Hello,

We supply equipment to police and army entry teams. They want to look and listen inside a dark building before anyone goes in. We need a small quadcopter with ducted propellers for this, about 1,500 a year.

It goes in through broken panes and half-open doors. It may be at most 260 mm wide, 240 mm long and 95 mm high, not counting a flexible antenna, and smaller is better. Ready to fly, without payload, it may weigh 650 g. It should hover for 15 minutes on a full battery, or sit somewhere and send picture and sound for two hours. It must see in full darkness without lighting the room visibly. It will touch walls, and if it ends up on its back the pilot must be able to right it from outside. The air is between -20 and 50 °C and dry; it needn't stand rain.

Our payloads, up to 150 g, hang under the belly on two M2 screws, 36 mm apart across the craft. A ten-contact connector sits 18 mm ahead of the point midway between them and gives 5 V at up to 0.75 A. Our chargers take three-cell lithium packs of 11.1 V. Our ground station steers on 868 MHz and receives analogue pictures on 5.8 GHz, and its pairing key has a USB-C plug.

Teams change batteries in gloves, without tools. For a broken propeller they have only the 1.5 mm hex key that they carry for the payloads.

You are plastics moulders with a small machine shop. We understand that your moulds take two side slides at most, and that assembly is by hand at a bench.

Regards

# The design

## What the craft has to lift and survive

I plan for 620 g ready to fly, of which 235 g is the battery pack. With the payload that is 770 g, or 7.6 N. Each rotor then carries 1.52 N bare (0.62 × 9.81 / 4) and 1.89 N loaded.

Three cases shape the design:
- hover, which sets endurance
- full throttle, which sets currents and hub strength
- lying on its back, which sets the structure above the ducts

## Where the battery goes

The pack is the heaviest single object, and it must come out by hand. It decides the rotor pattern.

| Choice | Option | Result |
|---|---|---|
| Pack | On top of four touching ducts in a square | The pack is 41 mm high, so on rings that end at 56 it reaches 97. The limit is 95, and roll-over bars would come on top. |
| Pack | **Between the left and right ducts** | Width grows to 230, but the pack sinks between the ducts and ends at 67. |
| Propeller | About 91 mm, the most the length limit allows | Ideal hover power falls by up to 12% (80/91), but the craft fills its limits. |
| Propeller | **80 mm** | A smaller craft for narrow openings, paid for in flight time. |
| Righting | One hoop over the middle | It stands in the pack's way out. |
| Righting | Two hoops crosswise over the rotors | Both cross the pack. |
| Righting | **Two arches lengthwise** | They leave 150 mm between them for the pack and a hand. |

A ring is 97.8 mm across and the pack 33.5. The rotors must therefore stand 2 × (48.9 + 16.8) = 131.4 mm apart across the craft; I take 132. Lengthwise they stand 97 mm apart, so that front and rear rings merge.

## Ducts that a mould can fill

The throat is 83.4 mm across, which leaves 1.7 mm at the blade tips. A solid ring from throat to outer wall would be over 6 mm thick and would sink as it cools. So the upper frame has thin rings, and a separate liner with a 1.1 mm wall snaps into each.

## Rotors and motors

The motor drives the propeller directly. At 3,000 rpm/V it gives 60 / (2π × 3,000) = 3.18 mN m per ampere.

| | Needed | Available |
|---|---|---|
| Hover torque | about 12.2 mN m, estimated | 16 mN m lasting |
| Peak torque | 29 mN m | 10 A × 3.18 = 32 mN m, before losses |
| Top speed | 27,000 rpm | (11.1 - 9.7 × 0.21) × 3,000 = 27,200 rpm, if the full 11.1 V reach the motor; the loss in cells and leads at 41 A has still to be worked out |

I estimate full thrust at 2.4 times the bare weight, or 3.6 N a rotor. At the arm's section 30 mm from the rotor axis that makes 108 N mm, and only about 1 MPa. Knocks load the arms far more than flight does.

Two 2 × 5 × 2.5 ball bearings carry each shaft, 7.4 mm apart between centres. The propeller and the steel ring with the magnets both fasten to the bell, so the drive torque bypasses the shaft. Propeller and motor rotor are each balanced to 0.02 g mm, which leaves up to 2 × 0.16 N of shake at top speed, plus whatever the propeller's fit adds.

The propeller has keyholes. The hex key only loosens its three screws, and the propeller then turns, lifts and slides out under the bar.

## Getting off its back

The arches stand at y ±77 and reach 83 mm above the floor. To tip over one of them, the two far rotors must lift 6.1 N × 77 mm at a lever of 143 mm. That is 1.6 N each, or 2.0 N with a full payload, with the motors running backwards. This is close to hover thrust, but the blades are cambered for the other direction, so it needs a test.

A toe on each bar leg stands directly on the ring, so a landing doesn't go through the clip's snap. The bars are glass-filled nylon, 6.2 × 5 mm in section.

## A pack for gloved hands

A slider on the nose draws a bolt 2.5 mm, against an estimated 3.2 to 6.4 N. The pack's front stands 9 mm proud of the frame, 7 mm behind the slider, so a finger pulls it from ahead. A conical spring then lifts the pack's nose: 5 N × 118 mm about the tail, against 2.3 N × 80 mm of pack weight. The hand that grips the tail also presses the clip there, which swings its hook from under two lugs. Going in, ramps push bolt and clip aside. The plug mates in the same movement and switches the craft on.

Three cells of 3.2 Ah at 20C can give 64 A. Each motor bridge limits itself to 10 A, so the craft draws at most 4 × 10 + 1.2 = 41.2 A, under the plug's 45 A and the fuse's 60 A.

## Seeing, sending and keeping cool

A fixed 150-degree low-light camera looks forward. Infrared lamps of 850 nm sit beside it and in the belly. The video transmitter lies over a finned heat sink in the belly. Its pad, squeezed to 1.2 mm, drops 0.0012 / (6 × 0.000266) = 0.75 K per watt. A grille of glass-filled nylon hangs 1.1 mm below the fins, on three of the sink's four screws.

The power board sits in the tail. The rear rotors blow on it through slots in the frame, and the air leaves through six vents. The motors are open, which a dry building allows.

## Pieces and processes

| Pieces | Material | Process and what it asks |
|---|---|---|
| Hull, upper frame, nose bezel, motor mounts, pod caps | PC | Moulded; mostly 1.3 mm walls, with draft |
| Duct liners, bar clips | PC | Moulded; two slides and one |
| Battery tray and cover, tail clip, latch slider | PC | Moulded; tray and cover are welded by ultrasound |
| Roll bars, propellers, fin grille | PA6-GF30 | Moulded; a propeller's parting follows the blade's camber |
| Latch bolt | Acetal | Moulded |
| Feet | EPDM rubber | Pressed in a mould |
| Motor base and bell | Aluminium 7075-T6 | Turned and milled, anodised |
| Flux ring | Steel 11SMnPb30 | Turned |
| Shaft | Stainless steel 420 | Turned, hardened, ground |
| Heat sink | Aluminium 6063-T6 | Extruded, sawn, milled, anodised |
| Latch spring | Stainless steel 304 | Wound |
| Boards | FR4 | Etched and soldered |

The year needs 6,000 liners and 6,000 propellers, which justifies moulds. Stators, magnets, bearings, cells, camera, sonar, antennas, connectors and screws are bought.

## Leads and order of assembly

Three leads run from each motor through its hollow arm to a keyed plug at the root. Apart from a few millimetres under each motor, no lead shows outside.

1. Inserts, feet, heat sink with its grille, and sonar go into the hull.
2. Boards follow, lowest first. The power board slides back until its USB-C socket stands in the tail opening.
3. The nose, with camera, lamps and microphone, is screwed in.
4. Motors, built aside on their mounts, are plugged in and screwed down.
5. The whip's lead is connected with the upper frame held above the hull. Six screws then close the shell.
6. Liners, propellers, clips and bars go on from outside, and the pack last.

For service, the pack and the propellers come off first, since the upper frame reaches 2 to 3 mm under the blade tips. The six screws then open the shell.

## Check against the brief

Three changes asked for here are still open, and the model that follows doesn't have them: cells fit for 50 °C air, a charging lead, and the feet and sensor places that depend on the payloads. They must be made before its release.

- **Size:** met; 230 wide (limit 260), 216 long (240), 83 high (95), and 104 to the whip's tip. Longer feet for a deep payload may add up to 11 to both heights.
- **Mass:** to be weighed; 620 g by plan. Cells fit for 50 °C air and longer feet will take some of the 30 g that are left.
- **Hover for 15 minutes:** not shown yet. With cells of 2.4 Ah the craft would weigh 560 g, and 26.6 Wh / 107 W would give 14.9 minutes on an empty-to-the-last pack, and 13 with a tenth in reserve. The cells therefore hold 3.2 Ah, which with their taller cover adds about 60 g and 9 mm of pack height. Hover then takes 107 × (620 / 560)^1.5 = 125 W, and 35.5 Wh / 125 W gives 17.0 minutes, or 15.3 with the reserve. The hover power is an estimate and the margin only 2%; at the full 650 g, 14.3 minutes would be left. So this has to be flown, and if it falls short, the cells must hold more for their weight or the propellers must grow.
- **Payload of 150 g:** missed until feet and sensors suit the payloads; screw spacing, connector and supply are met. The inserts lie 5.1 mm above the belly panel, so the payload's screws must stand out by about 8 mm to fill them; the buyer must say how long theirs are. Flight time drops to an estimated 15.3 × (620 / 770)^1.5 = 11.1 minutes; I have to ask the buyer whether that is enough. The motors then give 12.2 × 770 / 620 = 15.2 of their lasting 16 mN m, so their heat must be tested. The belly panel clears the floor by only 6.4 mm. The sonar sits midway between the two screws and the flow camera 18 mm behind it, so a payload must leave both uncovered, and one that joins screws and connector can hardly spare the sonar. Forward it must end before the fins' grille, which starts 10 mm ahead of the connector and hangs 3 mm below the panel. The buyer must give the payloads' outline and depth; any sensor that they cover must then move, and the feet must grow, by 11 mm at most within the height limit. A payload over 17 mm deep still needs feet of its own.
- **Two hours perched:** met on paper. 1.54 A × 5 V = 7.7 W, and 35.5 Wh last about 4.6 hours at that, before converter losses. A payload that draws its full 0.75 A cuts this to 3.1 hours; cells of 2.4 Ah would leave 2.3, which losses may bring under two. In warm still air a thermostat turns the transmitter down at 75 °C, which costs range; what is left in 50 °C air has to be tested, and if it is too little, the heat sink must grow. The fins get nearly as hot and could burn a hand that picks the craft up, so the plastic grille covers them and leaves only slots 3 mm wide; its effect on cooling has to be measured.
- **Darkness:** to be tested. The room stays dark, but 850 nm lamps show a faint red glow to someone facing them. If the buyer can't allow that, they must become 940 nm lamps, which the camera sees less well. Either way the camera must be ordered without an infrared filter.
- **Righting and wall contact:** to be tested.
- **-20 to 50 °C:** missed at the hot end. The craft won't start with cells at 55 °C and lands at 60 °C, so a flight in 50 °C air ends early. The cells must have so little resistance that a full flight with payload warms them by less than 10 K, which may cost mass and has to be tested in flight at 50 °C. The cold end is to be tested; cells at -20 °C give less charge and voltage, so they may have to be kept warm until take-off.
- **Dry air:** met, but open motors and vents also let dust in, and the motors' wear in it has to be tested.
- **Chargers:** three cells and 11.1 V are met. Each craft needs a charging lead, not in the model yet, that fits the pack's three-pole plug; for its other end the buyer must name the chargers' plug. The pack's plug carries plus, minus and cell temperature, so a charger can't balance the cells through it; the pack's own board does. It also cuts the charge when any cell passes 4.25 V, since an overcharged cell can catch fire. The buyer must say whether the chargers run without a balance lead.
- **USB-C:** met for a key up to 7 mm thick; one much thicker would touch the battery's tail clip.
- **Ground station:** both radio bands are fitted; the link is to be tested.
- **Battery without tools:** met; use in gloves is to be tested.
- **Propeller with the 1.5 mm key:** met; its M2 cap screws have a 1.5 mm socket.
- **1,500 a year, two slides, bench assembly:** met; no mould has more than two slides.

design.py (build123d, millimetres) builds the pieces and their assembly, and ends with product, the parts list, where each made piece names the folder of its shop programs. Its other words: bodies: what moves as one, the first standing still; joins: how the copies of a body hold; joints: a tree, each at 0 in the pose drawn; after: joints that move first; holds_by: the pair that keeps a setting, or hand, or load; stops: copies that meet at the end of a range; springs: their two ends; cables: drawn only; order: each copy with the way it comes from, and how far; show: about six seconds of the product at work; comes_out: pulls right out; limbs: a latch, tab or flap that bends as part of its piece; yearly: how many are made in a year; spec: the ratings, loads, sizes and flows of such a product; drives: what moves each axis; tools: tool points with their payload; balances: it walks, flies, swims or balances. Part 1 of 3:

FILE: design.py
"""X forward, y left, z up; the feet stand on z = 0."""

import functools
import math

from build123d import *


# ---------------------------------------------------------------- sizes
WALL, DRAFT = 1.3, 1.0
SEAM = 34                                    # hull and upper frame meet here
TAIL, CHEEK, NOSE, NOSE_RAKE = -81, 83.6, 86.4, 0.14
PILOT_2, CLEAR_2, BOSS_2 = 1.6, 2.3, 4.4     # 2 mm thread-forming screws
PILOT_25, CLEAR_25, BOSS_25, WELL = 2.0, 2.8, 5.0, 5.4  # 2.5 mm shell screws, T8
INSERT_D, INSERT_LONG = 3, 3                 # M2 heat-set inserts

# Rotors: place, hand (1 is anticlockwise from above) and the angle of the first blade
ROTOR_X, ROTOR_Y = 48.5, 66
ROTORS = {"front left": (ROTOR_X, ROTOR_Y, 1, 137), "front right": (ROTOR_X, -ROTOR_Y, -1, 189),
          "rear right": (-ROTOR_X, -ROTOR_Y, 1, 85), "rear left": (-ROTOR_X, ROTOR_Y, -1, 120)}
CENTRES = [r[:2] for r in ROTORS.values()]

# Ducts
DUCT_TOP, DUCT_EDGE, DUCT_LOW = 56, 55.4, 40
DUCT_R, DUCT_LOW_R, THROAT_R, THROAT_Z = 48.9, 47.3, 41.7, 47
LINER_R, LINER_LOW_R, LINER_LIP, LINER_WALL = 47.5, 46, 55, 1.1
BARB_ANGLES, BARB_ARC, BARB_TOP = (-25, 90, 205), 18, 41.25
SHELF_Z = 36.2
INTAKE_R, INTAKE_ANGLES, INTAKE_ARC = (41.8, 44.2), (-16, -6, 6, 16), 6   # slots under the rear rotors blow on the power board
WAIST = [(29.5, -64), (29.5, 72), (26.3, 92)]   # just outside the seam
BRACE_Y = 101
BRACE_ROWS = [(-27, 107.2, 43.6), (0, 108.8, 50.2), (27, 107.2, 43.6)]  # x, outer edge y and z

# Roll bars and their clips
CLIP_ANGLE, LEG_R, CLIP_HALF, SOCKET_LOW, DOVETAIL_PLAY, CLIP_BARB = 12, 53.6, 9.3, 38.6, 0.12, 0.7
LEG_X = ROTOR_X + LEG_R * math.cos(math.radians(CLIP_ANGLE))
BAR_Y = ROTOR_Y + LEG_R * math.sin(math.radians(CLIP_ANGLE))
BAR_KNEE, BAR_TOP, BAR_BEND, BAR_HALF, BAR_RIB_X, PEG, PEG_DRAFT, PEG_SLIT = 63.5, 80, 4.5, 3.1, 37, 4.2, 0.6, 8.5

# Upper frame: x, half width at the seam, half width and height of the shoulder, height of the crown
DECK_ROWS = [(-83, 25.5, 19.5, 48.5, 50), (-66, 28, 20, 51.5, 53), (-50, 29, 20.5, 53.2, 54.6), (-30, 29, 21.5, 54.2, 55.8),
             (-10, 29, 24, 55.4, 57.4), (5, 29, 25.8, 55.6, 58), (20, 29, 25.8, 55.4, 57.8), (40, 29, 23, 54.6, 56.8),
             (56, 29, 23, 53.6, 55.7), (65, 29, 24, 50.6, 52.5), (74, 28.6, 24.5, 46.8, 48.5), (83, 27, 24.3, 42.7, 44.3),
             (90, 25.5, 23.5, 39, 40.4)]
BAY_FRONT, BAY_FLOOR, BAY_DECK, BAY_HALF, BAY_SLOPE = 56.4, 26.5, 43, 16.55, 0.02
BAY_RAMP = (-49.5, -58)                      # foot and top of the slope up to the deck
BAY_WINDOWS, WINDOW_TOP = [(21.2, 36.1, 3.2), (2.3, 11.5, 3.6), (-32.7, -2.8, 3.7)], 48  # from x, to x, lean of the sides
RAMP_SLOT, RAMP_PANEL = (-54.4, -52.4, 6, 12), (36.8, 41.6, 10)   # x and y of the slots in the slope; heights and half width of the panel above them
CUSHION_X, CUSHION, CUSHION_SEAT = -77.3, (4, 12, 2.3), BAY_DECK - 1.5
RECESS = [(42, 2.9), (64, 4.2)]              # x and half width of the thumb recess
SHOULDER_SCREWS = [(17, 21), (17, -21)]
TAIL_SCREWS = [(-75.5, 12), (-75.5, -12)]
CHIN_SCREWS = [(75.5, 22.8), (75.5, -22.8)]
WHIP_AT, WHIP_SEAT = (3.5, 22.6), 56.8
COLLAR, PILOT_PLAY = 1.6, 0.05               # how far the frame reaches over the hull's columns; play a side at every pilot
FRAME_GATE_X, EJECT_X, EJECT_D, EJECT_WIRE, EJECT_SEAT = 8, 41, 12, 0.6, BAY_FLOOR - 1.3
SOCKET_X, SOCKET_TOP = -67.5, 34.6
BLADE_Y, BLADE_WIDE, BLADE_THICK, BLADE_TOP, PLUG, PLUG_LOW = 4.5, 4, 0.8, 40.5, (5.9, 14.3), 36.2

# Hull: x, half width at the seam, half width and height of the chine, half width and height of the belly
HULL_ROWS = [(-83, 25.5, 23.5, 19.5, 16, 16.5), (-66, 28, 24.8, 15, 16, 12.4), (-50, 29, 25.6, 12.4, 16, 9.8),
             (-30, 29, 26, 10.4, 16, 7.9), (-10, 29, 26, 9.5, 16, 7), (30, 29, 26, 9.5, 16, 7), (50, 29, 26, 11, 16, 7.8),
             (65, 29, 25.8, 14, 15.5, 9.8), (74, 28.6, 25.2, 18, 14.5, 12.2), (83, 27, 22.5, 25.5, 11, 17.5), (90, 25.5, 20, 29, 9, 22)]
ARM_ROWS = [(22, 10.5, 13), (29.3, 9, 16), (36, 7.2, 18.5), (60, 6.2, 26.3)]  # y, half width, height of the keel
POD_R, POD_LOW, POD_STEP_Y, POD_STEP_Z = 11.5, 19.5, -2, 31
ARM_SCREWS, POD_SCREW = [(-4.3, -13.2), (4.3, -13.2), (0, -20)], (0, 7.9)   # from the rotor's axis, outward +y
BULKHEAD_Y, ARM_PLUG_Z, ARM_SOCKET, MOUNT_RIB_Y = 30, 31.85, (8.4, 4.2), -24.5   # the socket's width and height in its notch
FRONT_FEET, FRONT_FOOT = [(29, 21.5), (29, -21.5)], (6, 8.2, 6.4)           # height, top and bottom diameter
REAR_FEET, REAR_FOOT, FOOT_PEG = [(-52, 20.5), (-52, -20.5)], (5, 6.6, 4.6), 3
PANEL_LOW, PANEL_TOP, PANEL_STEP, PANEL_END, PANEL_HALF, RIM_LOW = 6.4, 8.8, -25, -48, 8.2, 6.7
GROOVE_X, GROOVE_HALF, GROOVE_TOP, SKID_LOW = -61.5, 13.5, 11.9, 12.9   # the seam across the belly, and the skid behind it
LUG_END, LUG_Y, LUG_LOW = TAIL - 3.6, (7, 10), 30   # the two lugs that the tail clip hooks under
SONAR_D, PAYLOAD_X, PAYLOAD_WELLS, PAYLOAD_SEAT = 16, 18, [(0, 18), (0, -18)], 11.5
FLOW_AT, BUTTON_AT, STATUS_AT, BELLY_LEDS = (-18, 0), (-18, 11), (-18, -11), [(-23, 19), (-23, -19)]
VENT_Y, VENT_WIDE, VENT_LONG, VENT_Z = (7.5, 16, 19), 1.6, 6.5, 24.7   # the air leaves through the tail

# Heat sink
SINK_X0, SINK_X1, SINK_HALF, SINK_SEAT, SINK_PLATE, SINK_TIP = 28, 70.5, 15, 11.4, 9.8, 5.6
SINK_ARCH = 57                               # radius of its front edge
FIN_COUNT, FIN_PITCH, FIN_THICK, FIN_END = 11, 2.7, 1.2, 61.5
FIN_RAMP_X, FIN_RAMP = 40, 8                 # the fins run out toward the nose at this angle
SINK_SCREWS = [(65.5, 11), (65.5, -11), (31.2, 0), (60.3, 0)]
SINK_SPOT = 8                                # fins cleared round the two middle screws
GRILLE_GAP, GRILLE_THICK, GRILLE_LUG = 1.1, 1.2, 1.0   # gap below the fins, thickness, and that under its screws' heads
PEDESTAL_X0, PEDESTAL_X1, PEDESTAL_HALF, PEDESTAL_TOP, PAD_THICK = 36, 55, 7, 13.8, 1.5

# Boards: x0, x1, half width, underside, thickness; and their holes
POWER, POWER_HOLES = (-71, -22, 23.5, 19.5, 1.6), [(SOCKET_X, 18), (SOCKET_X, -18), (-43, 20), (-43, -20)]
FLIGHT, FLIGHT_HOLES = (-20, 55, 17.5, 20, 1.2), [(-6.5, 12), (-6.5, -12), (23.5, 12), (23.5, -12)]
VIDEO, VIDEO_HOLES = (27, 57.5, 20.5, 15, 1.0), [(33, 17.5), (33, -17.5), (54.5, 17.5), (54.5, -17.5)]
SENSOR, SENSOR_HOLES = (-39.5, -10, 23.3, 15, 1.0), [(-35.5, 10), (-35.5, -10)]
PACK, PACK_HOLES = (-78, -51.5, 13.5, 46, 1.0), [(-75.4, 10.8), (-75.4, -10.8)]
NOSE_BOARD, NOSE_BOARD_SHIFT = (10, 7.4, 0.8), 1.3
BRIDGE_X, LEAD_Y, LEAD_PITCH = (-55.3, -31.5), 16.1, 5.4   # where the pigtails of the rear and the front motors are soldered
HEAVY_LEAD, LIGHT_LEAD, RIBBON_AT = 2, 0.9, (-43.4, 0)
BLADE_PINS = [(SOCKET_X, BLADE_Y, HEAVY_LEAD), (SOCKET_X, -BLADE_Y, HEAVY_LEAD), (SOCKET_X, 0, LIGHT_LEAD)]   # plus, minus, cell temperature
FLIGHT_PORTS = {"power": (FLIGHT[0], 0), "video": (FLIGHT[1], 8.4), "camera": (FLIGHT[1], -4.5), "sensors": (5, FLIGHT[2]), "left LED": (45, FLIGHT[2]),
                "USB": (-14.5, -FLIGHT[2]), "payload": (5, -FLIGHT[2]), "sonar": (32, -FLIGHT[2]), "right LED": (45, -FLIGHT[2])}
RADIO_COAX, VIDEO_COAX, VIDEO_PORT, MIC_PORT, SENSOR_LEADS = (15.6, 12), (41, 16.5), (VIDEO[1], 8.4), (VIDEO[1], -11), (-12.2, 0)
CELL_LEADS, THERMISTOR_LEADS = [(-54.4, 10.4), (-53.4, 5.2), (-53.4, 2.6), (-54.4, -10.4)], [(-53.4, -0.8), (-53.4, -5.4)]
NOSE_LEAD_X, NOSE_LEAD_Y = 3.7, 1.6
POWER_TOP, PORT_Z, LOW_PORT_Z = POWER[3] + POWER[4], FLIGHT[3] + FLIGHT[4] + 1.5, VIDEO[3] + VIDEO[4] + 1.5
USB_TONGUE, USB_LEADS = (-79, 8.8), (-74.2, -6.9)   # end and half width of the power board's tongue
USB_Z, USB_MOUTH, USB_LONG, USB_PLAY = POWER_TOP + 1.6, USB_TONGUE[0] - 1.35, 7.35, 0.2
USB_LEGS = [(x, y) for x in (2.6, 6.8) for y in (4.3, -4.3)]   # from the mouth
DAMPER_GROOVE, DAMPER_D, DAMPER_BORE, DAMPER_LIP, DAMPER_SQUEEZE = 5.6, 7.2, 4.2, 1.8, 0.4
DAMPER_SEAT, DAMPER_TOP = FLIGHT[3] - DAMPER_LIP, FLIGHT[3] + FLIGHT[4] + DAMPER_LIP - DAMPER_SQUEEZE
BAROMETER_AT, DIPOLE_AT, DIPOLE_LEAN = (7, -7.6), (9, 25.76, 18.3), 7

# Nose
LENS_Z, CAMERA, CAMERA_X0, CAMERA_X1, CAMERA_SCREW_X = 31, 19, 62.5, 73, 68   # 19 mm micro camera, M12 lens
NOSE_LED_Y, NOSE_LED_Z, NOSE_LED_X = 16.3, 36.3, 78.8
BEZEL_OUTLINE = [(20.4, 41.2), (21.4, 34.4), (7, 17.8)]
NOTCH_Y, NOTCH_WIDE = 12.5, 2                # beside each LED; the right one is the microphone's sound hole
BEZEL_SCREWS, EAR_Z, EAR_THICK, CHEEK_Z = [(73.2, 14.2), (73.2, -14.2)], 26.5, 1.5, (26, 34.3)
MIC_X, MIC_AT, MIC_D, MIC_LONG = NOSE - 0.5, (-12.1, NOSE_LED_Z), 3, 1.5

# Battery: x, height of the cover's edge, half width of its ridge, height of its crown
COVER_ROWS = [(-83, 60.1, 2.5, 63.2), (-60, 62.1, 2.5, 65), (-37, 63.5, 3, 66), (-10, 64.9, 7, 66.9), (10, 65.5, 12, 67.1),
              (32, 64.9, 12, 66.3), (58, 62.9, 10, 64.2)]
PACK_SEAM, PACK_WALL, PACK_PLAY, CATCH_PLAY, HOOK_PLAY = 49.5, 1.1, 0.25, 0.3, 0.4
PACK_FLOOR = BAY_FLOOR + 0.3                 # the pack stands only on the deck and on a pad under its nose
STEP_IN, STEP_DEEP, STEP_PLAY = 0.5, 0.8, 0.05   # the weld's step joint
RIDGE_WIDE, RIDGE_HIGH, MELT = 0.4, 0.35, 0.15    # its energy director, and the gap under the tongue that the melt fills
CELL, CELL_FRONT, CELL_TERRACE, CELL_FOAM, CELL_FOAM_X = (100, 30, 10.7), 53.2, 2.5, (36, 12, 6.6), 8   # 2.5 stay free above the cells to swell
TRAY_LEAN, TRAY_GATE_X = 5, -10              # its front leans, so that the pack can tilt out
PLATE_X, PLATE_THICK, PLATE_HALF, PLATE_RIDGE, CLIP_TOP, NECK_HALF = TAIL - 4, 1.6, 13, 1.1, 50.5, 6.5
LEAF_X, LEAF_THICK, LEAF_LOW, LEAF_ROOT, CLIP_SEAT = TAIL - 0.45, 1.15, 35.5, 46.3, 47.8
HOOK_REACH, CLIP_PIVOT, CLIP_OPEN = 1.2, 38, 11
LATCH_AT, LATCH_SLOPE, LATCH_TRAVEL, LATCH_PAD = (72, 0, 49.7), 24, 2.5, 3.85
BOLT_TOP, BOLT_THICK, BOLT_TIP, BOLT_TAIL, BOLT_RAMP = -LATCH_PAD - 0.15, 2, -15.7, 7.5, 62
LATCH_LUG, LATCH_SCREW, SPRING_D, SPRING_WIRE, SPRING_FITTED = (-4.5, 1), -1.75, 3, 0.4, 8.5
LATCH = Plane(LATCH_AT).rotated((0, LATCH_SLOPE, 0))

# Motor, size 1506: heights above the mount
MOUNT_TOP, MOUNT_PLATE = 38, 1.7
BASE_D, BASE_THICK, BASE_CIRCLE = 19.6, 2.3, 12  # four M2 on a 12 circle
BASE_SCALLOP, BASE_SCALLOP_AT = 8, 9
TUBE_D, TUBE_TOP, TUBE_BORE, SHOULDER_D = 6.6, 10.2, 4, 7.6
SHAFT_D, SHAFT_LOW, GROOVE_D, GROOVE_W = 2, -1.2, 1.5, 0.45  # groove for DIN 6799 1.5
SHAFT_COLLAR, COLLAR_TOP = 2.8, 10.8
BEARING_D, BEARING_W, WASHER = 5, 2.5, 0.3   # MR52ZZ
BEARING_SEAT = BEARING_D - 0.01              # N7
STATOR_D, STATOR_Z, STATOR_H, SLOTS, POLES, AIR_GAP = 15.2, 3.9, 6, 12, 14, 0.25
TOOTH_WIDE, COIL_ROWS = 1.4, [(4.5, 2.2), (6.8, 3)]   # radius and width of a coil, which widens with its slot
RING_D, RING_BORE, RING_LOW = 19.8, 17.8, 3.4
BELL_LOW, BELL_STEP, BELL_TOP, BELL_HUB = 11.5, 12.8, 14, 4.6
BELL_SCALLOP, BELL_SCALLOP_AT = 8, 8.6
PILOT_D, PILOT_TOP, PILOT_GRIP = 5.8, 14.8, 0.04   # the propeller's centre, a light press on the bell

# Propeller: radius, then y and z of the trailing and the leading edge, and the thickness of the blade and of its trailing edge
PROP_R, HUB_R, HUB_LOW, HUB_TOP, HUB_SEAT = 40, 11.4, 41.5, 53.8, 53.5
BLADE_ROWS = [(8, -4, 42.7, 5, 49.6, 4.6, 2.2), (19, -6.4, 43.1, 6.3, 49.8, 1.9, 0.6), (30, -8.2, 43.9, 7.5, 49.7, 1.3, 0.5), (41, -8.8, 44.8, 8.8, 49.4, 1, 0.5)]
CAMBER, NOSE_LAND = 0.6, 0.3
HUB_SCREW_R, SCREW_LEAD, KEYHOLE_ARC, NOTCH_ANGLE = 7.2, 11, 40, 51


# ---------------------------------------------------------------- features
def lean(height, degrees=DRAFT):
    return abs(height) * math.tan(math.radians(degrees))


def polar(r, degrees):
    return r * math.cos(math.radians(degrees)), r * math.sin(math.radians(degrees))


def both_sides(half):
    """A closed outline from its half on the + side."""
    return [*half, *((-p[0], *p[1:]) for p in half[::-1] if p[0])]


def turned(profile, x=0, y=0, start=0, arc=360):
    """An (r, z) outline revolved about an upright axis."""
    with BuildPart() as body:
        revolve(face(profile, Plane.XZ), Axis.Z, arc)
    return Pos(x, y) * Rot(0, 0, start) * body.part


def post(x, y, z0, z1, d, draft=DRAFT):
    """A boss or cored hole, d across at z0, that narrows toward z1 (widens, if the draft is negative)."""
    return turned([(0, z0), (d / 2, z0), (d / 2 - lean(z1 - z0, draft), z1), (0, z1)], x, y)


def inset(outline, by):
    """A polygon with each side moved inward by its own amount."""
    sides = list(zip(outline, [*outline[1:], outline[0]]))
    way = math.copysign(1, sum(a[0] * b[1] - a[1] * b[0] for a, b in sides))
    lines = []
    for (a, b), shift in zip(sides, by):
        length = math.dist(a[:2], b[:2])
        nx, ny = way * (a[1] - b[1]) / length, way * (b[0] - a[0]) / length
        lines.append((nx, ny, nx * a[0] + ny * a[1] + shift))
    corners = []
    for (a, b, c), (d, e, f), old in zip([lines[-1], *lines], lines, outline):
        corners.append(((c * e - b * f) / (a * e - b * d), (a * f - c * d) / (a * e - b * d), *old[2:]))
    return corners


def face(outline, plane=Plane.XY, at=0):
    """A polygon; a third number at a corner blends it over that distance."""
    def toward(p, q):
        cut = min(p[2], 0.45 * math.dist(p[:2], q[:2])) if len(p) > 2 else 0
        return Vector(*p[:2], at) + (Vector(*q[:2]) - Vector(*p[:2])).normalized() * cut
    edges = []
    for before, p, after in zip([outline[-1], *outline], outline, [*outline[1:], outline[0]]):
        if len(p) > 2:
            edges.append(Edge.make_bezier(toward(p, before), Vector(*p[:2], at), toward(p, after)))
        edges.append(Edge.make_line(toward(p, after), toward(after, p)))
    return plane * Face(Wire(edges))


def lofted(sections, ruled=True):
    with BuildPart() as body:
        loft(sections, ruled=ruled)
    return body.part


def prism(outline, z0, z1, draft=DRAFT, plane=Plane.XY):
    """An outline drawn at z0 and extruded to z1, narrowing by the draft."""
    return lofted([face(outline, plane, z0), face(inset(outline, [lean(z1 - z0, draft)] * len(outline)), plane, z1)])


def rectangle(x0, x1, y0, y1):
    return [(x0, y0), (x1, y0), (x1, y1), (x0, y1)]


def block(x0, x1, y0, y1, z0, z1, draft=DRAFT):
    return prism(rectangle(x0, x1, y0, y1), z0, z1, draft)


def across(outline, half=60):
    """An (x, z) outline extruded to both sides."""
    return prism(outline, -half, half, 0, Plane.XZ)


def along(outline, x0, x1, draft=0):
    """A (y, z) outline extruded along x."""
    return prism(outline, x0, x1, draft, Plane.YZ)


def pair(shape):
    """A feature of the left side, and its mirror image."""
    return [shape, shape.mirror(Plane.XZ)]


def faired(rows, count):
    """Rows at even steps, on curves through the given ones that never overshoot them."""
    rates = [[(v - u) / (b[0] - a[0]) for u, v in zip(a, b)] for a, b in zip(rows, rows[1:])]
    slopes = [rates[0], *([2 * p * q / (p + q) if p * q > 0 else 0 for p, q in zip(a, b)] for a, b in zip(rates, rates[1:])), rates[-1]]
    out = []
    for i in range(count):
        x = rows[0][0] + (rows[-1][0] - rows[0][0]) * i / (count - 1)
        k = max(j for j in range(len(rows) - 1) if rows[j][0] <= x)
        h = rows[k + 1][0] - rows[k][0]
        t = (x - rows[k][0]) / h
        out.append([(1 + 2 * t) * (1 - t) ** 2 * a + t * (1 - t) ** 2 * h * p + t * t * (3 - 2 * t) * b + t * t * (t - 1) * h * q
                    for a, b, p, q in zip(rows[k], rows[k + 1], slopes[k], slopes[k + 1])])
    return out


def skin(rows, section, wall, count):
    """A smooth body along x; with a wall, the room inside it, which runs out past the sections' closing side."""
    rows = faired(rows, count)
    outlines = [section(*row[1:]) for row in rows]
    sections = []
    for k, (row, outline) in enumerate(zip(rows, outlines)):
        a, b = max(k - 1, 0), min(k + 1, count - 1)
        walls = []
        for i in range(len(outline) - 1):
            side = (Vector(*outline[i + 1][:2]) - Vector(*outline[i][:2])).normalized()
            drift = sum((Vector(*outlines[b][j][:2]) - Vector(*outlines[a][j][:2]) for j in (i, i + 1)), Vector()) / 2
            walls.append(wall * math.hypot(1, side.cross(drift).Z / (rows[b][0] - rows[a][0])))
        sections.append(face(inset(outline, [*walls, -wall]), Plane.YZ, row[0]))
    return lofted(sections, ruled=False)


def corner(x, y):
    """The place of a pod's features: origin under the rotor, +y outward."""
    return Location((x, y, 0), (0, 0, 0 if y > 0 else 180))


def clip_place(x, y):
    return Location((x, y, 0), (0, 0, math.copysign(CLIP_ANGLE if x > 0 else 180 - CLIP_ANGLE, y)))


# ---------------------------------------------------------------- upper frame
def deck_section(width, shoulder, high, crown):
    return both_sides([(width, SEAM), (shoulder, high, 2.4), (0, 2 * crown - high - 0.55 * (crown - high) * 1.3, 12)])


@functools.cache
def deck(wall=0.0):
    """The top of the fuselage, with its low tail deck and the cheeks beside the nose."""
    tail = TAIL + wall
    plan = [(x, y) for y, x in both_sides([(40, TAIL - 5), (40, CHEEK - wall), (22.6 - 0.7 * wall, CHEEK - wall), (21.2 - 1.1 * wall, NOSE + (wall == WALL))])]
    with BuildPart() as body:
        add(skin(DECK_ROWS, deck_section, wall, 26))
        add(prism(inset(plan, [-lean(4)] * len(plan)), SEAM - 4, 62), mode=Mode.INTERSECT)
        add(across([(tail - lean(4), SEAM - 4), (tail + lean(BAY_DECK - wall - SEAM), BAY_DECK - wall), (-71 + 0.6 * wall, BAY_DECK - wall),
                    (-61 + 0.6 * wall, 62 - wall), (95, 62), (95, SEAM - 4)]), mode=Mode.INTERSECT)
    return body.part


def bay(wall=0.0):
    """The room of the battery pack, grown by a wall."""
    top, floor, (foot, head) = 64, BAY_FLOOR - wall, (x - 0.6 * wall for x in BAY_RAMP)
    half, rise = BAY_HALF + wall, BAY_SLOPE * (top - floor)
    with BuildPart() as body:
        add(across([(BAY_FRONT + wall + rise, top), (BAY_FRONT + wall, floor), (foot, floor), (head, BAY_DECK - wall), (-90, BAY_DECK - wall), (-90, top)]))
        add(along(both_sides([(half + BAY_SLOPE * (top + 1 - floor), top + 1), (half - BAY_SLOPE, floor - 1)]), -95, 95), mode=Mode.INTERSECT)
    return body.part


def duct_bore(x, y, wall=0.0):
    """The inside of a ring with the liner's seat, and the shelf that it cuts into the fuselage."""
    seat = [(LINER_R + 0.2, 62), (LINER_R + 0.1, LINER_LIP), (LINER_R - 0.5, LINER_LIP), (LINER_LOW_R + 0.1, BARB_TOP)]
    side = [(LINER_R + wall + 0.1, 62)] if wall else seat
    return turned([(0, 62), *side, (LINER_LOW_R + 0.05 + wall, DUCT_LOW - 0.1 - wall), (37, SHELF_Z - wall), (0, SHELF_Z - wall)], x, y)


def waist():
    """Beside the fuselage the rings' outer walls lean the other way, so that the frame leaves a straight mould."""
    plan = [(x, y) for y, x in both_sides([(24.6, -92), *WAIST])]
    return lofted([face(inset(plan, [-out] * len(plan)), at=z) for out, z in ((0, SEAM), (3, DUCT_LOW + 1.5), (4.2, DUCT_TOP + 1))])


def brace_zone():
    """What lies above the middle of the left brace."""
    return lofted([face([(BRACE_Y + 0.5, DUCT_TOP + 1), (BRACE_Y + 0.6, DUCT_EDGE - 0.7), (y, z - 0.6), (y + 2, z - 0.6), (y + 3, DUCT_TOP + 1)], Plane.YZ, x)
                   for x, y, z in BRACE_ROWS], ruled=False)


def dovetail(play=0.0, top=DUCT_EDGE):
    """The lug on a ring that carries a bar clip."""
    def cut(z):
        down = DUCT_EDGE - z
        root, out, half = DUCT_R - 0.7 - 0.1 * down, DUCT_R + 1.2 - 0.05 * down + play, 2.4 - 0.04 * down + 1.5 * play
        neck = half - 0.5 * (out - root)
        return face([(root, -neck), (out, -half), (out, half), (root, neck)], Plane.XY, z)
    return lofted([cut(DUCT_LOW + 3 - play), cut(top)])


def latch_slot():
    # The guide of the latch's lug, and the narrower bed of its spring
    rear, front, back = LATCH_LUG[0], LATCH_LUG[1] + LATCH_TRAVEL, math.tan(math.radians(LATCH_SLOPE + DRAFT))
    with BuildPart() as slot:
        for end, half in ((front, 2.35), (LATCH_LUG[1] + SPRING_FITTED, SPRING_D / 2 + 0.15)):
            add(LATCH * across([(rear + 0.5 * back, -LATCH_PAD - 0.5), (end, -LATCH_PAD - 0.5), (end, 1), (rear - (LATCH_PAD + 1) * back, 1)], half))
    return slot.part


def bay_windows():
    """Those in the bay's sides, and the bolt's way through its front. Their inner faces lean 3.5 degrees, since the mould's halves shut there."""
    low = BAY_FLOOR - 2
    sides = [lofted([face(rectangle(x0, x1, BAY_HALF - 1.1, BAY_HALF + 1.9), at=low), face(rectangle(x0 + slant, x1 - slant, BAY_HALF + 0.35, BAY_HALF + 1.9), at=WINDOW_TOP)])
             for x0, x1, slant in BAY_WINDOWS]
    front = lofted([face(rectangle(BAY_FRONT - 1.3, BAY_FRONT + 2, -5, 5), at=low), face(rectangle(BAY_FRONT + 0.45, BAY_FRONT + 2, -3.3, 3.3), at=52.3)])
    return [front, *(window for side in sides for window in pair(side))]


def round_plug(grow, z0, z1, draft=DRAFT):
    """The outline of the battery's plug, grown on all sides."""
    x, y = (side / 2 + grow for side in PLUG)
    return block(SOCKET_X - x, SOCKET_X + x, -y, y, z0, z1, draft)


def eject_cup():
    """The seat of the eject spring in the bay's floor, and the windows under the two lugs that keep its wide end."""
    r, under = EJECT_D / 2, EJECT_SEAT + EJECT_WIRE + 0.05
    lugs = pair(block(EJECT_X - 1.2, EJECT_X + 1.2, r - 0.45, r + 1, under, BAY_FLOOR, 12))
    return post(EJECT_X, 0, EJECT_SEAT, BAY_FLOOR + 1, EJECT_D + 0.1, -DRAFT).cut(*lugs), pair(block(EJECT_X - 1.3, EJECT_X + 1.3, r - 0.9, r + 0.15, under, EJECT_SEAT - 2, -3.5))


def collars():
    # Under the screw wells, they go over the hull's columns: round at the shoulders, and only two cheeks at the tail
    r, low = BOSS_25 / 2 + PILOT_PLAY, SEAM - COLLAR
    bore = [(r, SEAM), (r + 0.02, low + 0.6), (r + 0.35, low), (r + 0.35, low - 1)]
    outside = post(0, 0, SEAM, low, WELL + 2 * WALL - 0.2)
    whole, cheeks = outside - turned([(0, SEAM), *bore, (0, low - 1)]), (outside & block(-1.8, 1.8, -5, 5, SEAM, low)) - along(both_sides(bore), -5, 5)
    return [*(Pos(x, y) * whole for x, y in SHOULDER_SCREWS), *(Pos(x, y) * cheeks for x, y in TAIL_SCREWS)]


def thumb_recess(side):
    """An (x, z) outline, as wide as the recess, which widens toward the slider."""
    return across(side) & prism([(x, y) for y, x in both_sides([(half, x) for x, half in RECESS])], 50, 61, 0)


def ramp_marks():
    """The two slots in the bay's slope, and the sunk panel above them."""
    (foot, head), (low, high, half) = BAY_RAMP, RAMP_PANEL
    x = lambda z: foot + (head - foot) * (z - BAY_FLOOR) / (BAY_DECK - BAY_FLOOR)
    panel = lofted([face(rectangle(x(low) - 0.3, x(low) + 1, -half, half), at=low), face(rectangle(x(high) - 0.3, x(high) + 1, -half - 0.1, half + 0.1), at=high),
                    face(rectangle(x(high) - 0.32, x(high) + 1, -half - 0.12, half + 0.12), at=high + 1)])
    return [*pair(block(*RAMP_SLOT, BAY_FLOOR + 2, low)), panel]


def cushion_seat(wall=0.0):
    x, y = (side / 2 + 0.1 + wall for side in CUSHION[:2])
    return block(CUSHION_X - x - wall, CUSHION_X + x, -y, y, CUSHION_SEAT - wall, BAY_DECK + 1, -DRAFT)


def make_upper_frame():
    ring = [(LINER_LOW_R + 0.4, DUCT_LOW), (DUCT_LOW_R, DUCT_LOW), (DUCT_R, DUCT_EDGE), (DUCT_R - 0.5, DUCT_TOP), (45, DUCT_TOP), (45, BARB_TOP), (LINER_LOW_R + 0.1, BARB_TOP)]
    saddle = [(45.6, SEAM), (DUCT_R + 0.55, SEAM), (DUCT_R, DUCT_EDGE), (45.6, DUCT_EDGE)]
    wells = [*SHOULDER_SCREWS, *TAIL_SCREWS]
    with BuildPart() as room:
        add(deck(WALL))
        add([bay(WALL), *(duct_bore(x, y, WALL) for x, y in CENTRES)], mode=Mode.SUBTRACT)
        for x in (ROTOR_X, -ROTOR_X):        # where bay and ring come close, they share one wall
            add(pair(lofted([face(rectangle(x - 9, x + 9, 17.6, 24), at=38.2), face(rectangle(x - 18, x + 18, 17, 24), at=58)])), mode=Mode.SUBTRACT)
        add([post(x, y, SEAM, 60, WELL + 2 * WALL - 0.2, -0.6) for x, y in wells], mode=Mode.SUBTRACT)
        add([block(TAIL - 1, x, y - 3.4, y + 3.4, SEAM, 60, -0.6) for x, y in TAIL_SCREWS], mode=Mode.SUBTRACT)
        add([post(x, y, SEAM, 60, BOSS_25, -DRAFT) for x, y in CHIN_SCREWS], mode=Mode.SUBTRACT)
        add([post(*WHIP_AT, 50.5, 60, 6.4, -DRAFT), cushion_seat(1.2)], mode=Mode.SUBTRACT)
    with BuildPart() as frame:
        add(deck())
        add(bay(WALL) & block(-62, 60, -20, 20, BAY_FLOOR - 2, SEAM + 1, 0))
        add([post(x, 0, BAY_FLOOR - 1, EJECT_SEAT - 1, d) for x, d in ((EJECT_X, EJECT_D + 2.6), (FRAME_GATE_X, 7))])
        # rings, the webs between them, and the braces
        add([turned(ring, x, y) for x, y in CENTRES])
        add([turned(saddle, x, y) & waist() for x, y in CENTRES])
        add(pair(block(-3, 3, ROTOR_Y - 8.2, ROTOR_Y + 8.2, DUCT_EDGE, 49)))
        for y in (ROTOR_Y - 7.4, ROTOR_Y + 7.4):
            add(pair(block(-2.6, 2.6, y - 0.65, y + 0.65, 49, DUCT_LOW + 0.3, 0.6)))
        brace = lofted([face([(BRACE_Y, DUCT_EDGE), (BRACE_Y, DUCT_EDGE - 1.5), (y, z - 1.3), (y, z), (BRACE_Y + 1.2, DUCT_EDGE)], Plane.YZ, x) for x, y, z in BRACE_ROWS], ruled=False)
        add(pair(brace - post(0, BRACE_Y - 1.4, 60, 45, 10.6, 0)))
        for x in (ROTOR_X, -ROTOR_X):
            add(pair(turned(saddle, x, ROTOR_Y) & brace_zone()))
        add([clip_place(x, y) * dovetail() for x, y in CENTRES])
        # inside
        add([duct_bore(x, y) for x, y in CENTRES], mode=Mode.SUBTRACT)
        add(room.part, mode=Mode.SUBTRACT)
        add(collars())
        add(bay(), mode=Mode.SUBTRACT)
        cup, windows = eject_cup()
        add([*bay_windows(), *ramp_marks(), cushion_seat(), cup, *windows], mode=Mode.SUBTRACT)
        intake = rectangle(*INTAKE_R, SHELF_Z, DUCT_LOW)
        add([corner(-ROTOR_X, y) * turned(intake, start=270 + a - INTAKE_ARC / 2, arc=INTAKE_ARC) for y in (ROTOR_Y, -ROTOR_Y) for a in INTAKE_ANGLES], mode=Mode.SUBTRACT)
        notch = [(45.8, DUCT_LOW - 1), (48, DUCT_LOW - 1), (48, BARB_TOP), (45.8, BARB_TOP)]
        add([corner(x, y) * turned(notch, start=a - BARB_ARC / 2 - 0.4, arc=BARB_ARC + 0.8) for x, y in CENTRES for a in BARB_ANGLES], mode=Mode.SUBTRACT)
        # latch track and thumb recess
        track = LATCH * block(-20, 20, -9, 9, 0, -LATCH_PAD, 0)
        add(track & prism([(x, y) for y, x in both_sides([(4.2, 65), (4.2, 74.5), (2.5, 81.4)])], 40, 56, 0.6))
        add([latch_slot(), thumb_recess([(56, 55.2), (63.4, 52.9), (63.5, 56), (56, 58)])], mode=Mode.SUBTRACT)
        # screw wells, antenna collar, vents, and the funnel that leads the battery's plug to its socket
        add(post(*WHIP_AT, 54.4, WHIP_SEAT, 6))
        add([post(x, y, SEAM + 1.4, 60, WELL, -0.6) for x, y in wells], mode=Mode.SUBTRACT)
        add([post(x, y, SEAM - 1, SEAM + 2, CLEAR_25, 0) for x, y in wells], mode=Mode.SUBTRACT)
        add([post(x, y, SEAM, SEAM + 7.6, PILOT_25, 0) for x, y in CHIN_SCREWS], mode=Mode.SUBTRACT)
        add(post(*WHIP_AT, 49, 60, 3.6, 0), mode=Mode.SUBTRACT)
        add(pair(prism([(8.3, 23.3), (8.7, 22.3), (11.6, 21.7), (11.2, 22.8)], 53, 60, 0)), mode=Mode.SUBTRACT)
        add([round_plug(1.75, BAY_DECK - WALL / 2, BAY_DECK - 2, -DRAFT), round_plug(1.75, BAY_DECK - WALL / 2, BAY_DECK + 0.1, -45)], mode=Mode.SUBTRACT)
        add(post(TRAY_GATE_X, 0, BAY_FLOOR - 3, BAY_FLOOR + 1, 6.5, 0.6), mode=Mode.SUBTRACT)   # room for the boss of the tray's sprue
    return frame.part


def make_duct_liner():
    lip, foot = DUCT_TOP + 0.1, DUCT_LOW + 1
    with BuildPart() as liner:
        with BuildSketch(Plane.XZ):
            with BuildLine():
                ThreePointArc((LINER_R - 1.1, lip), (THROAT_R + 1.2, 52), (THROAT_R, THROAT_Z))
                ThreePointArc((THROAT_R, THROAT_Z), (THROAT_R + 0.7, 43.4), (LINER_LOW_R - 1.5, DUCT_LOW))
                Polyline((LINER_LOW_R - 1.5, DUCT_LOW), (LINER_LOW_R - 0.1, DUCT_LOW), (LINER_LOW_R, foot), (LINER_LOW_R - 0.9, foot + 0.1))
                ThreePointArc((LINER_LOW_R - 0.9, foot + 0.1), (THROAT_R + 0.6 + LINER_WALL, 43.8), (THROAT_R + LINER_WALL, THROAT_Z))
                ThreePointArc((THROAT_R + LINER_WALL, THROAT_Z), (THROAT_R + 1.1 + LINER_WALL, 51.5), (LINER_R - 0.7, LINER_LIP))
                Polyline((LINER_R - 0.7, LINER_LIP), (LINER_R, LINER_LIP), (LINER_R - 0.05, lip), (LINER_R - 1.1, lip))
            make_face()
        revolve(axis=Axis.Z)
        barb = [(LINER_LOW_R - 0.5, DUCT_LOW), (LINER_LOW_R + 0.1, DUCT_LOW), (LINER_LOW_R + 0.65, foot - 0.3), (LINER_LOW_R + 0.65, foot), (LINER_LOW_R - 0.5, foot)]
        add([turned(barb, start=a - BARB_ARC / 2, arc=BARB_ARC) for a in BARB_ANGLES])
    return liner.part


def peg_socket(top=60):
    return post(LEG_R, 0, SOCKET_LOW - 1, top, PEG + 0.13, -PEG_DRAFT)


def make_bar_clip():
    """+x points away from the duct's axis. It slides up the ring's dovetail until its foot meets the ring and its lips snap over the ring's edge."""
    low, tip, half, top = DUCT_LOW_R + 0.08, LEG_R + 6.6, 3.9, DUCT_R + 0.08
    with BuildPart() as clip:
        add(turned([(LINER_LOW_R - 0.4, DUCT_LOW - 0.07), (low, DUCT_LOW - 0.02), (top, DUCT_EDGE), (DUCT_R + 1.4, DUCT_EDGE), (low + 1.3, DUCT_LOW - 1.2), (LINER_LOW_R - 0.4, DUCT_LOW - 1.1)], start=-20, arc=40))
        back = [(top - 0.1, DUCT_TOP + 1.1), (DUCT_R + 1.1, DUCT_TOP + 1.1), (DUCT_R + 1.4, DUCT_EDGE), (top, DUCT_EDGE)]
        add(pair(turned(back, start=5, arc=15)))
        add(pair(turned([*back, (top - CLIP_BARB, DUCT_TOP + 0.05), (top - CLIP_BARB, DUCT_TOP + 0.3)], start=7.5, arc=12.5)))
        add(block(40, 60, -CLIP_HALF, CLIP_HALF, 30, 60, 0), mode=Mode.INTERSECT)
        side = [(low + 0.7, DUCT_LOW), (low + 1, DUCT_LOW - 1), (LEG_R - 3.4, SOCKET_LOW), (LEG_R + 3.2, SOCKET_LOW + 0.1), (LEG_R + 4.6, SOCKET_LOW + 2, 1), (tip, 52.6, 1.5),
                (LEG_R + 3.6, DUCT_EDGE - 0.15), (DUCT_R + 0.7, DUCT_EDGE)]
        add(across(side, 5) & prism([(46, -half - 0.2), (62, 0.7 - half), (62, half - 0.7), (46, half + 0.2)], 30, 60, 0))
        for z in (43, 47.3, 51.6):           # gussets
            root = low + 0.1 * (z - DUCT_LOW)
            gusset = prism([(root + 0.6, 3), (root + 5, 3), (root + 0.4, CLIP_HALF - 1), (root - 0.2, CLIP_HALF - 1)], z - 0.55, z + 0.55, 0)
            add(pair(gusset))
        add(pair(along(rectangle(0.7, 1.8, 36, 57), LEG_R + 3.3, tip + 1, -1.5)), mode=Mode.SUBTRACT)
        add([window for z in (44, 49.5) for window in pair(along(rectangle(0.7, 1.8, z, z + 2.6), LEG_R + 3.4, LEG_R, 1))], mode=Mode.SUBTRACT)
        add([peg_socket(), dovetail(DOVETAIL_PLAY, DUCT_TOP)], mode=Mode.SUBTRACT)
    return clip.part


def make_roll_bar():
    """In the plane y = 0, open toward -y."""
    collar = DUCT_EDGE + 1.2
    radius = ((LEG_X - BAR_BEND) ** 2 + (BAR_TOP - BAR_KNEE - BAR_BEND) ** 2) / (2 * (BAR_TOP - BAR_KNEE - BAR_BEND)) + BAR_BEND
    turn = math.degrees(math.asin((LEG_X - BAR_BEND) / (radius - BAR_BEND)))
    with BuildLine(Plane.XZ) as path:
        leg = Line((LEG_X, collar), (LEG_X, BAR_KNEE))
        knee = CenterArc((LEG_X - BAR_BEND, BAR_KNEE), BAR_BEND, 0, 90 - turn)
        CenterArc((0, BAR_TOP - radius), radius, 90 - turn, 2 * turn)
        CenterArc((BAR_BEND - LEG_X, BAR_KNEE), BAR_BEND, 90 + turn, 90 - turn)
        Line((-LEG_X, BAR_KNEE), (-LEG_X, collar))
    with BuildPart() as bar:
        with BuildSketch(Plane((LEG_X, 0, collar))):
            with BuildLine():
                ThreePointArc((BAR_HALF, 0), (0, 2.7), (-BAR_HALF, 0))
                Polyline((-BAR_HALF, 0), (0.3 - BAR_HALF, -2.3), (1.3 - BAR_HALF, -2.3), (1.55 - BAR_HALF, 0.9),
                         (BAR_HALF - 1.55, 0.9), (BAR_HALF - 1.3, -2.3), (BAR_HALF - 0.3, -2.3), (BAR_HALF, 0))
            make_face()
        sweep(path=path.wire())
        for side in (1, -1):
            z = BAR_TOP - radius + math.sqrt(radius ** 2 - BAR_RIB_X ** 2)
            ribs = [Location((side * BAR_RIB_X, 0, z)), Location((side * (LEG_X - 1.3), 0, BAR_KNEE + 3.2), (0, side * 45, 0))]
            add([place * prism(rectangle(-0.6, 0.6, -2.4, 2.4), -1.1, 2.2, 2, Plane.XZ) for place in ribs])
            peg = [(0, collar), (3.5, collar), (3.9, DUCT_EDGE), (PEG / 2 + lean(DUCT_EDGE - SOCKET_LOW, PEG_DRAFT), DUCT_EDGE), (PEG / 2, SOCKET_LOW - 0.2),
                   (PEG / 2 + 0.5, SOCKET_LOW - 0.2), (PEG / 2 + 0.5, SOCKET_LOW - 0.65), (PEG / 2 - 0.4, SOCKET_LOW - 2.1), (0, SOCKET_LOW - 2.1)]
            add(turned(peg, side * LEG_X))
            add(turned([(0, collar), (3.2, collar), (3.65, DUCT_EDGE), (0, DUCT_EDGE)], side * (LEG_X - 0.9)))   # this toe stands on the ring's dovetail, and takes a landing on the bar
            slit = rectangle(side * LEG_X - 0.65, side * LEG_X + 0.65, 30, SOCKET_LOW + PEG_SLIT)
            add([prism(slit, 0, way * 4, -1.5, Plane.XZ) for way in (1, -1)], mode=Mode.SUBTRACT)
            add(pair(block(side * LEG_X - 4, side * LEG_X + 4, 1.5, 4, 30, SOCKET_LOW + 1, 0)), mode=Mode.SUBTRACT)
    return bar.part


# ---------------------------------------------------------------- hull
def hull_section(width, chine, high, belly, low):
    return both_sides([(width, SEAM), (chine, high, 4.5), (belly, low, 3)])


def nose_x(z):
    """The raked face that the bezel lies on."""
    return NOSE - NOSE_RAKE * (SEAM - z)


def bullet(wall=0.0):
    """The outline of a motor pod, about the z axis."""
    top = SEAM + wall
    with BuildPart() as pod:
        with BuildSketch(Plane.XZ):
            with BuildLine():
                Bezier((POD_R - wall, top), (POD_R - 0.2 - wall, 26 + 0.4 * wall), (7.5 - 0.4 * wall, POD_LOW + 0.4 + wall), (1.5, POD_LOW + wall))
                Polyline((1.5, POD_LOW + wall), (0, POD_LOW + wall), (0, top), (POD_R - wall, top))
            make_face()
        revolve(axis=Axis.Z)
    return pod.part


def pod_step(grow=0.0):
    """The outer, lower part of a pod, which its cap fills."""
    y, z = POD_STEP_Y - grow, POD_STEP_Z + grow
    return along([(y, z), (15, z), (15, 17), (y - lean(z - 17, 1.5), 17)], -15, 15)


def arm(wall=0.0):
    """An arm with its pod, about the rotor's axis, outward +y."""
    keel = lambda half, low: inset(both_sides([(half, SEAM), (half * 0.5, low, 2.6)]), [wall, 1.05 * wall, wall, -wall])
    with BuildPart() as body:
        add(lofted([face(keel(half, low), Plane.XZ, ROTOR_Y - y) for y, half, low in ARM_ROWS]))
        add(bullet(wall).rotate(Axis.Z, 90))
        add(pod_step(wall), mode=Mode.SUBTRACT)
    return body.part


@functools.cache
def tub(wall=0.0):
    """The hull's body with its prow and four arms."""
    tail, cheek, rise = TAIL + wall, CHEEK - 1.05 * wall, SEAM + 2
    flank = lambda top, half, low: inset(both_sides([(top, SEAM), (half, low, 1.5)]), [1.05 * wall, 1.1 * wall, 1.05 * wall, -wall])
    past = float(wall == WALL)
    with BuildPart() as prow:
        add(lofted([face(flank(24.5, 9.5, 12.4), Plane.YZ, 70), face(flank(20.8, 6.3, 19), Plane.YZ, NOSE + 1.8)]))
        add(across([(69, 5), (nose_x(5) + past, 5), (nose_x(rise) + past, rise), (69, rise)]), mode=Mode.INTERSECT)
    with BuildPart() as body:
        add(skin(HULL_ROWS, hull_section, wall, 22))
        add(across([(tail - 0.07, rise), (tail + 1, 4), (71 - 1.2 * wall, 4), (cheek - 2, 22 + 0.3 * wall), (cheek + 0.3, rise)]), mode=Mode.INTERSECT)
        add(prow.part)
        add([corner(x, y) * arm(wall) for x, y in CENTRES])
    return body.part


def at_corners(places):
    return [(x + math.copysign(1, y) * u, y + math.copysign(1, y) * v) for x, y in CENTRES for u, v in places]


def led_shaft(x, y, wall=0.0):
    """The window of a belly LED, up to the sensor board."""
    return block(x - 11 - wall, x + 11 + wall, y - 3.1 - wall, y + 3.1 + wall, SENSOR[3] + (0 if wall else 1), 5, -DRAFT)


def foot_peg(z):
    return [(FOOT_PEG / 2, z), (FOOT_PEG / 2 - 0.03, z - 3), (0, z - 3)]


def tail_openings(reach=3):
    """For a USB-C receptacle, 9 x 3.2 over its shell; and the vents beside it."""
    with BuildPart() as openings:
        with BuildSketch(Plane.YZ.offset(TAIL - reach)):
            with Locations((0, USB_Z)):
                SlotOverall(9 + 2 * USB_PLAY, 3.2 + 2 * USB_PLAY)
            with Locations(*((side * y, VENT_Z) for y in VENT_Y for side in (1, -1))):
                SlotOverall(VENT_LONG, VENT_WIDE, rotation=90)
        extrude(amount=reach + 2.5)
    return openings.part


def round_sink(grow, z0, z1, draft=DRAFT):
    """The outline of the heat sink, grown on all sides."""
    return block(SINK_X0 - grow, SINK_X1 + 5, -SINK_HALF - grow, SINK_HALF + grow, z0, z1, draft) & post(SINK_X1 - SINK_ARCH, 0, z0, z1, 2 * (SINK_ARCH + grow), draft)


def bulkhead():
    # Across an arm's root; the motor's socket sits in its notch, under the mount
    y, half = BULKHEAD_Y - ROTOR_Y, ARM_SOCKET[0] / 2 + PILOT_PLAY
    return block(-11, 11, y - 0.5, y + 0.5, SEAM, 12, -0.6) - block(-half, half, y - 2, y + 2, ARM_PLUG_Z - ARM_SOCKET[1] / 2, SEAM + 1, -DRAFT)

def make_hull():
    columns = [*SHOULDER_SCREWS, *TAIL_SCREWS]
    boards = [(x, y, size[3], size[4]) for holes, size in ((POWER_HOLES, POWER), (VIDEO_HOLES, VIDEO), (SENSOR_HOLES, SENSOR)) for x, y in holes]
    boards += [(x, y, EAR_Z, EAR_THICK) for x, y in BEZEL_SCREWS]
    lugs = at_corners(ARM_SCREWS[:2])
    bosses = [*(post(x, y, SEAM, 5, BOSS_25, -0.6) for x, y in columns),
              *(block(TAIL - 1, x, y - 0.55, y + 0.55, SEAM - 1, 10, -0.6) for x, y in TAIL_SCREWS),
              *(post(x, y, SEAM, 5, WELL + 2 * WALL, -0.6) for x, y in CHIN_SCREWS),
              *(post(x, y, top, 5, BOSS_2, -0.6) for x, y, top, _ in boards),
              *pair(post(SOCKET_X, PLUG[1] / 2 + 2, POWER[3], 5, 2.4, -0.6)),   # they take the battery's push off the board
              *(corner(x, y) * bulkhead() for x, y in CENTRES),
              *(post(x, y, DAMPER_SEAT, 5, DAMPER_BORE + 0.7, -0.6) + post(x, y, DAMPER_SEAT, DAMPER_TOP, DAMPER_BORE - 0.02, 0.6) for x, y in FLIGHT_HOLES),
              *(post(x, y, SEAM, 15, BOSS_2 - 0.2, -0.6) for x, y in at_corners(ARM_SCREWS)),
              *(turned([(0, 5), (4.6, 5), (4.4, PAYLOAD_SEAT + WALL), (3, PAYLOAD_SEAT + WALL), (2.9, PAYLOAD_SEAT + 5.5), (0, PAYLOAD_SEAT + 5.5)], x, y) for x, y in PAYLOAD_WELLS),
              *(post(x, y, VIDEO[3] - 0.4, 5, INSERT_D + 2.2, -0.6) for x, y in SINK_SCREWS)]
    bosses += pair(block(TAIL - 1, USB_MOUTH + 6, 1.2, 2.2, POWER[3], 10, -0.6))   # two ribs bed the power board's tongue under the USB socket
    seats = [round_sink(1.45, SINK_SEAT + WALL, 5, -DRAFT),
             post(0, 0, 12.5, 5, SONAR_D + 2.6, -DRAFT), *(led_shaft(x, y, 1.1) for x, y in BELLY_LEDS)]
    feet = [*(turned([(0, 19), (5.1, 19), (5, 13.5), (REAR_FOOT[1] / 2, REAR_FOOT[0]), *foot_peg(REAR_FOOT[0])], x, y) for x, y in REAR_FEET),
            *(turned([(0, 17), (4.9, 17), (4.8, 10.5), (FRONT_FOOT[1] / 2, FRONT_FOOT[0]), *foot_peg(FRONT_FOOT[0])], x, y) for x, y in FRONT_FEET)]
    keel = across([(73, 13.6), (73, 12.2), (nose_x(16.6), 16.6), (nose_x(18), 18)], 4) & along(both_sides([(3.5, 19), (2.9, 11)]), 70, 90)
    skid = across([(-68, SKID_LOW + 0.2), (-76.5, SKID_LOW, 1.5), (-79.5, 16.2), (-68, 13.7)], 4) & along(both_sides([(3.4, 17), (2.6, 12)]), -90, -60)
    catches = pair(block(LUG_END, TAIL + 0.6, *LUG_Y, SEAM, LUG_LOW, 0.6))
    ledge = block(-3.2, 3.2, 28, 32.4, SEAM, SEAM - 2) + lofted([face(rectangle(-1, 1, 27.9, 31), at=SEAM - 2), face(rectangle(-0.7, 0.7, 25.7, 26.4), at=15)])
    openings = [round_sink(0.25, SINK_SEAT, 4, -DRAFT),
                block(PEDESTAL_X0 - 0.5, PEDESTAL_X1 + 0.5, -PEDESTAL_HALF - 0.5, PEDESTAL_HALF + 0.5, 9, 13, 0),
                turned([(0, 5), (SONAR_D / 2 - 0.5, 5), (SONAR_D / 2 - 0.5, PANEL_TOP), (SONAR_D / 2 + 0.03, PANEL_TOP), (SONAR_D / 2 + 0.08, 14), (0, 14)]),
                block(PAYLOAD_X - 2.7, PAYLOAD_X + 2.7, -6.3, 6.3, 5, 10, 0), tail_openings(),
                post(*FLOW_AT, 5, 10, 9.5, 0), post(*BUTTON_AT, 5, 10, 4, 0), post(*STATUS_AT, 5, 10, 3.4, 0), *(led_shaft(x, y) for x, y in BELLY_LEDS),
                *(turned([(0, 4), (3.3, 4), (3.2, PAYLOAD_SEAT), (INSERT_D / 2, PAYLOAD_SEAT), (INSERT_D / 2, PAYLOAD_SEAT + 4.3), (0, PAYLOAD_SEAT + 4.3)], x, y) for x, y in PAYLOAD_WELLS),
                *(turned([(0, 19.5), (3.75, 19.5), (3.65, 13.8), (2.1, REAR_FOOT[0] + WALL), (0, REAR_FOOT[0] + WALL)], x, y) for x, y in REAR_FEET),
                *(post(x, y + math.copysign(0.8, y), FRONT_FOOT[0] + WALL, 12, 4, -DRAFT) for x, y in FRONT_FEET)]
    holes = [*(turned([(0, 8), (WELL / 2 + 0.26, 8), (WELL / 2, SEAM - 1.4), (CLEAR_25 / 2, SEAM - 1.4), (CLEAR_25 / 2, SEAM + 1), (0, SEAM + 1)], x, y) for x, y in CHIN_SCREWS),
             *(post(x, y, SEAM, SEAM - 7.6, PILOT_25 + 0.08, 0.6) for x, y in columns),
             *(post(x, y, top, top + thick - 6.6, PILOT_2 + 0.06, 0.6) for x, y, top, thick in boards),
             *(post(x, y, DAMPER_TOP, DAMPER_TOP - 6.6, PILOT_2 + 0.06, 0.6) for x, y in FLIGHT_HOLES),
             *(post(x, y, SEAM, SEAM - 4.8, PILOT_2, 0) for x, y in at_corners(ARM_SCREWS)),
             *(post(x, y, POD_STEP_Z - 1, SEAM, CLEAR_2, 0) for x, y in at_corners([POD_SCREW])),
             *(post(x, y, SINK_SEAT - 1, SINK_SEAT + INSERT_LONG + 0.3, INSERT_D, 0) for x, y in SINK_SCREWS)]
    with BuildPart() as hull:
        add(tub())
        add([*feet, keel, skid, *catches, *pair(ledge), round_sink(0, SINK_SEAT + 1, SINK_SEAT),
             *(turned([(0, SEAM), (2.3, SEAM), (2.2, 29), (1.2, 27.9), (0, 27.9)], x, y) for x, y in lugs)])
        add(tub(WALL).cut(*bosses, *seats), mode=Mode.SUBTRACT)
        # the sensor panel, which runs out toward the tail, and the rims round wells, button and lamp
        add(block(PANEL_STEP, 24.5, -PANEL_HALF, PANEL_HALF, PANEL_TOP, PANEL_LOW))
        add(across([(PANEL_STEP + 0.1, PANEL_LOW), (PANEL_END, 9.1), (PANEL_END, 10.3), (PANEL_STEP + 0.1, 8.4)])
            & prism([(x, y, *blend) for y, x, *blend in both_sides([(PANEL_HALF - 0.1, PANEL_STEP + 1), (PANEL_HALF - 2, PANEL_END + 0.3, 4)])], 11, 6))
        add([turned([(0, RIM_LOW), (4.4, RIM_LOW), (5, 8.2), (5, 9.2), (0, 9.2)], x, y) for x, y in PAYLOAD_WELLS])
        add([post(x, y, RIM_LOW, 8.2, 6.4, -20) for x, y in (BUTTON_AT, STATUS_AT)])
        add([*openings, *holes, block(GROOVE_X - 0.5, GROOVE_X + 0.5, -GROOVE_HALF, GROOVE_HALF, GROOVE_TOP, 10, -3)], mode=Mode.SUBTRACT)
    return hull.part


def mount_lid(wall=0.0):
    """The crown of an arm, and that of its pod."""
    plate = MOUNT_PLATE * wall / WALL
    crown = lambda half: inset(both_sides([(half, SEAM), (half - 1.2, MOUNT_TOP, 1.8)]), [wall, plate, wall, -wall])
    rows = [(ARM_ROWS[1][0] + wall, ARM_ROWS[1][1] - 0.25 * wall), *(row[:2] for row in ARM_ROWS[2:])]
    return [lofted([face(crown(half), Plane.XZ, ROTOR_Y - y) for y, half in rows]), post(0, 0, SEAM - wall, MOUNT_TOP - plate, 2 * (POD_R - wall))]


def make_motor_mount():
    """Lid of a pod and its arm; it carries the motor. About the rotor's axis, outward +y."""
    under = MOUNT_TOP - MOUNT_PLATE
    with BuildPart() as mount:
        add(mount_lid())
        add(mount_lid(WALL), mode=Mode.SUBTRACT)
        pilot = BASE_D / 2 + PILOT_PLAY      # the rim centres the motor
        rim = [(pilot, MOUNT_TOP), (POD_R - lean(MOUNT_TOP - SEAM), MOUNT_TOP), (POD_R - 0.15, MOUNT_TOP + 1.7), (pilot + 0.35, MOUNT_TOP + 1.7), (pilot + 0.02, MOUNT_TOP + 1.2)]
        add([turned(rim, start=a, arc=arc) for a, arc in ((58, 64), (148, 64), (238, 64), (328, 64))])
        # four ribs reach into the pod and two into the arm, and place the mount on the hull
        ribs = [Rot(0, 0, a) * block(8.6, POD_R, -0.55, 0.55, under + 0.5, SEAM - 1.2, 0.6) for a in (30, 150, 210, 330)]
        ribs += [Pos(0, MOUNT_RIB_Y) * side * block(4.1, 8, -0.55, 0.55, under + 0.5, SEAM - 1.2, 0.6) for side in (Rot(0, 0, 0), Rot(0, 0, 180))]
        room = arm(WALL + PILOT_PLAY).fuse(*mount_lid())
        add([rib & room for rib in ribs])
        add([post(x, y, SEAM, MOUNT_TOP, 4.6) for x, y in ARM_SCREWS])
        add(post(*POD_SCREW, POD_STEP_Z + WALL, under, 4, -DRAFT) + block(-0.6, 0.6, 9.5, 10.6, under, SEAM + 0.2, 0))
        add([post(x, y, SEAM - 1, MOUNT_TOP + 1, CLEAR_2, 0) for x, y in [*ARM_SCREWS, *(polar(BASE_CIRCLE / 2, 45 + 90 * k) for k in range(4))]], mode=Mode.SUBTRACT)
        add([post(*POD_SCREW, 30, MOUNT_TOP + 1, PILOT_2, 0), post(0, 0, SEAM, MOUNT_TOP + 1, 5.4, 0)], mode=Mode.SUBTRACT)
        add(block(-2.2, 2.2, -9.9, -5.6, SEAM, MOUNT_TOP + 1, 0), mode=Mode.SUBTRACT)  # the motor's leads pass here
    return mount.part
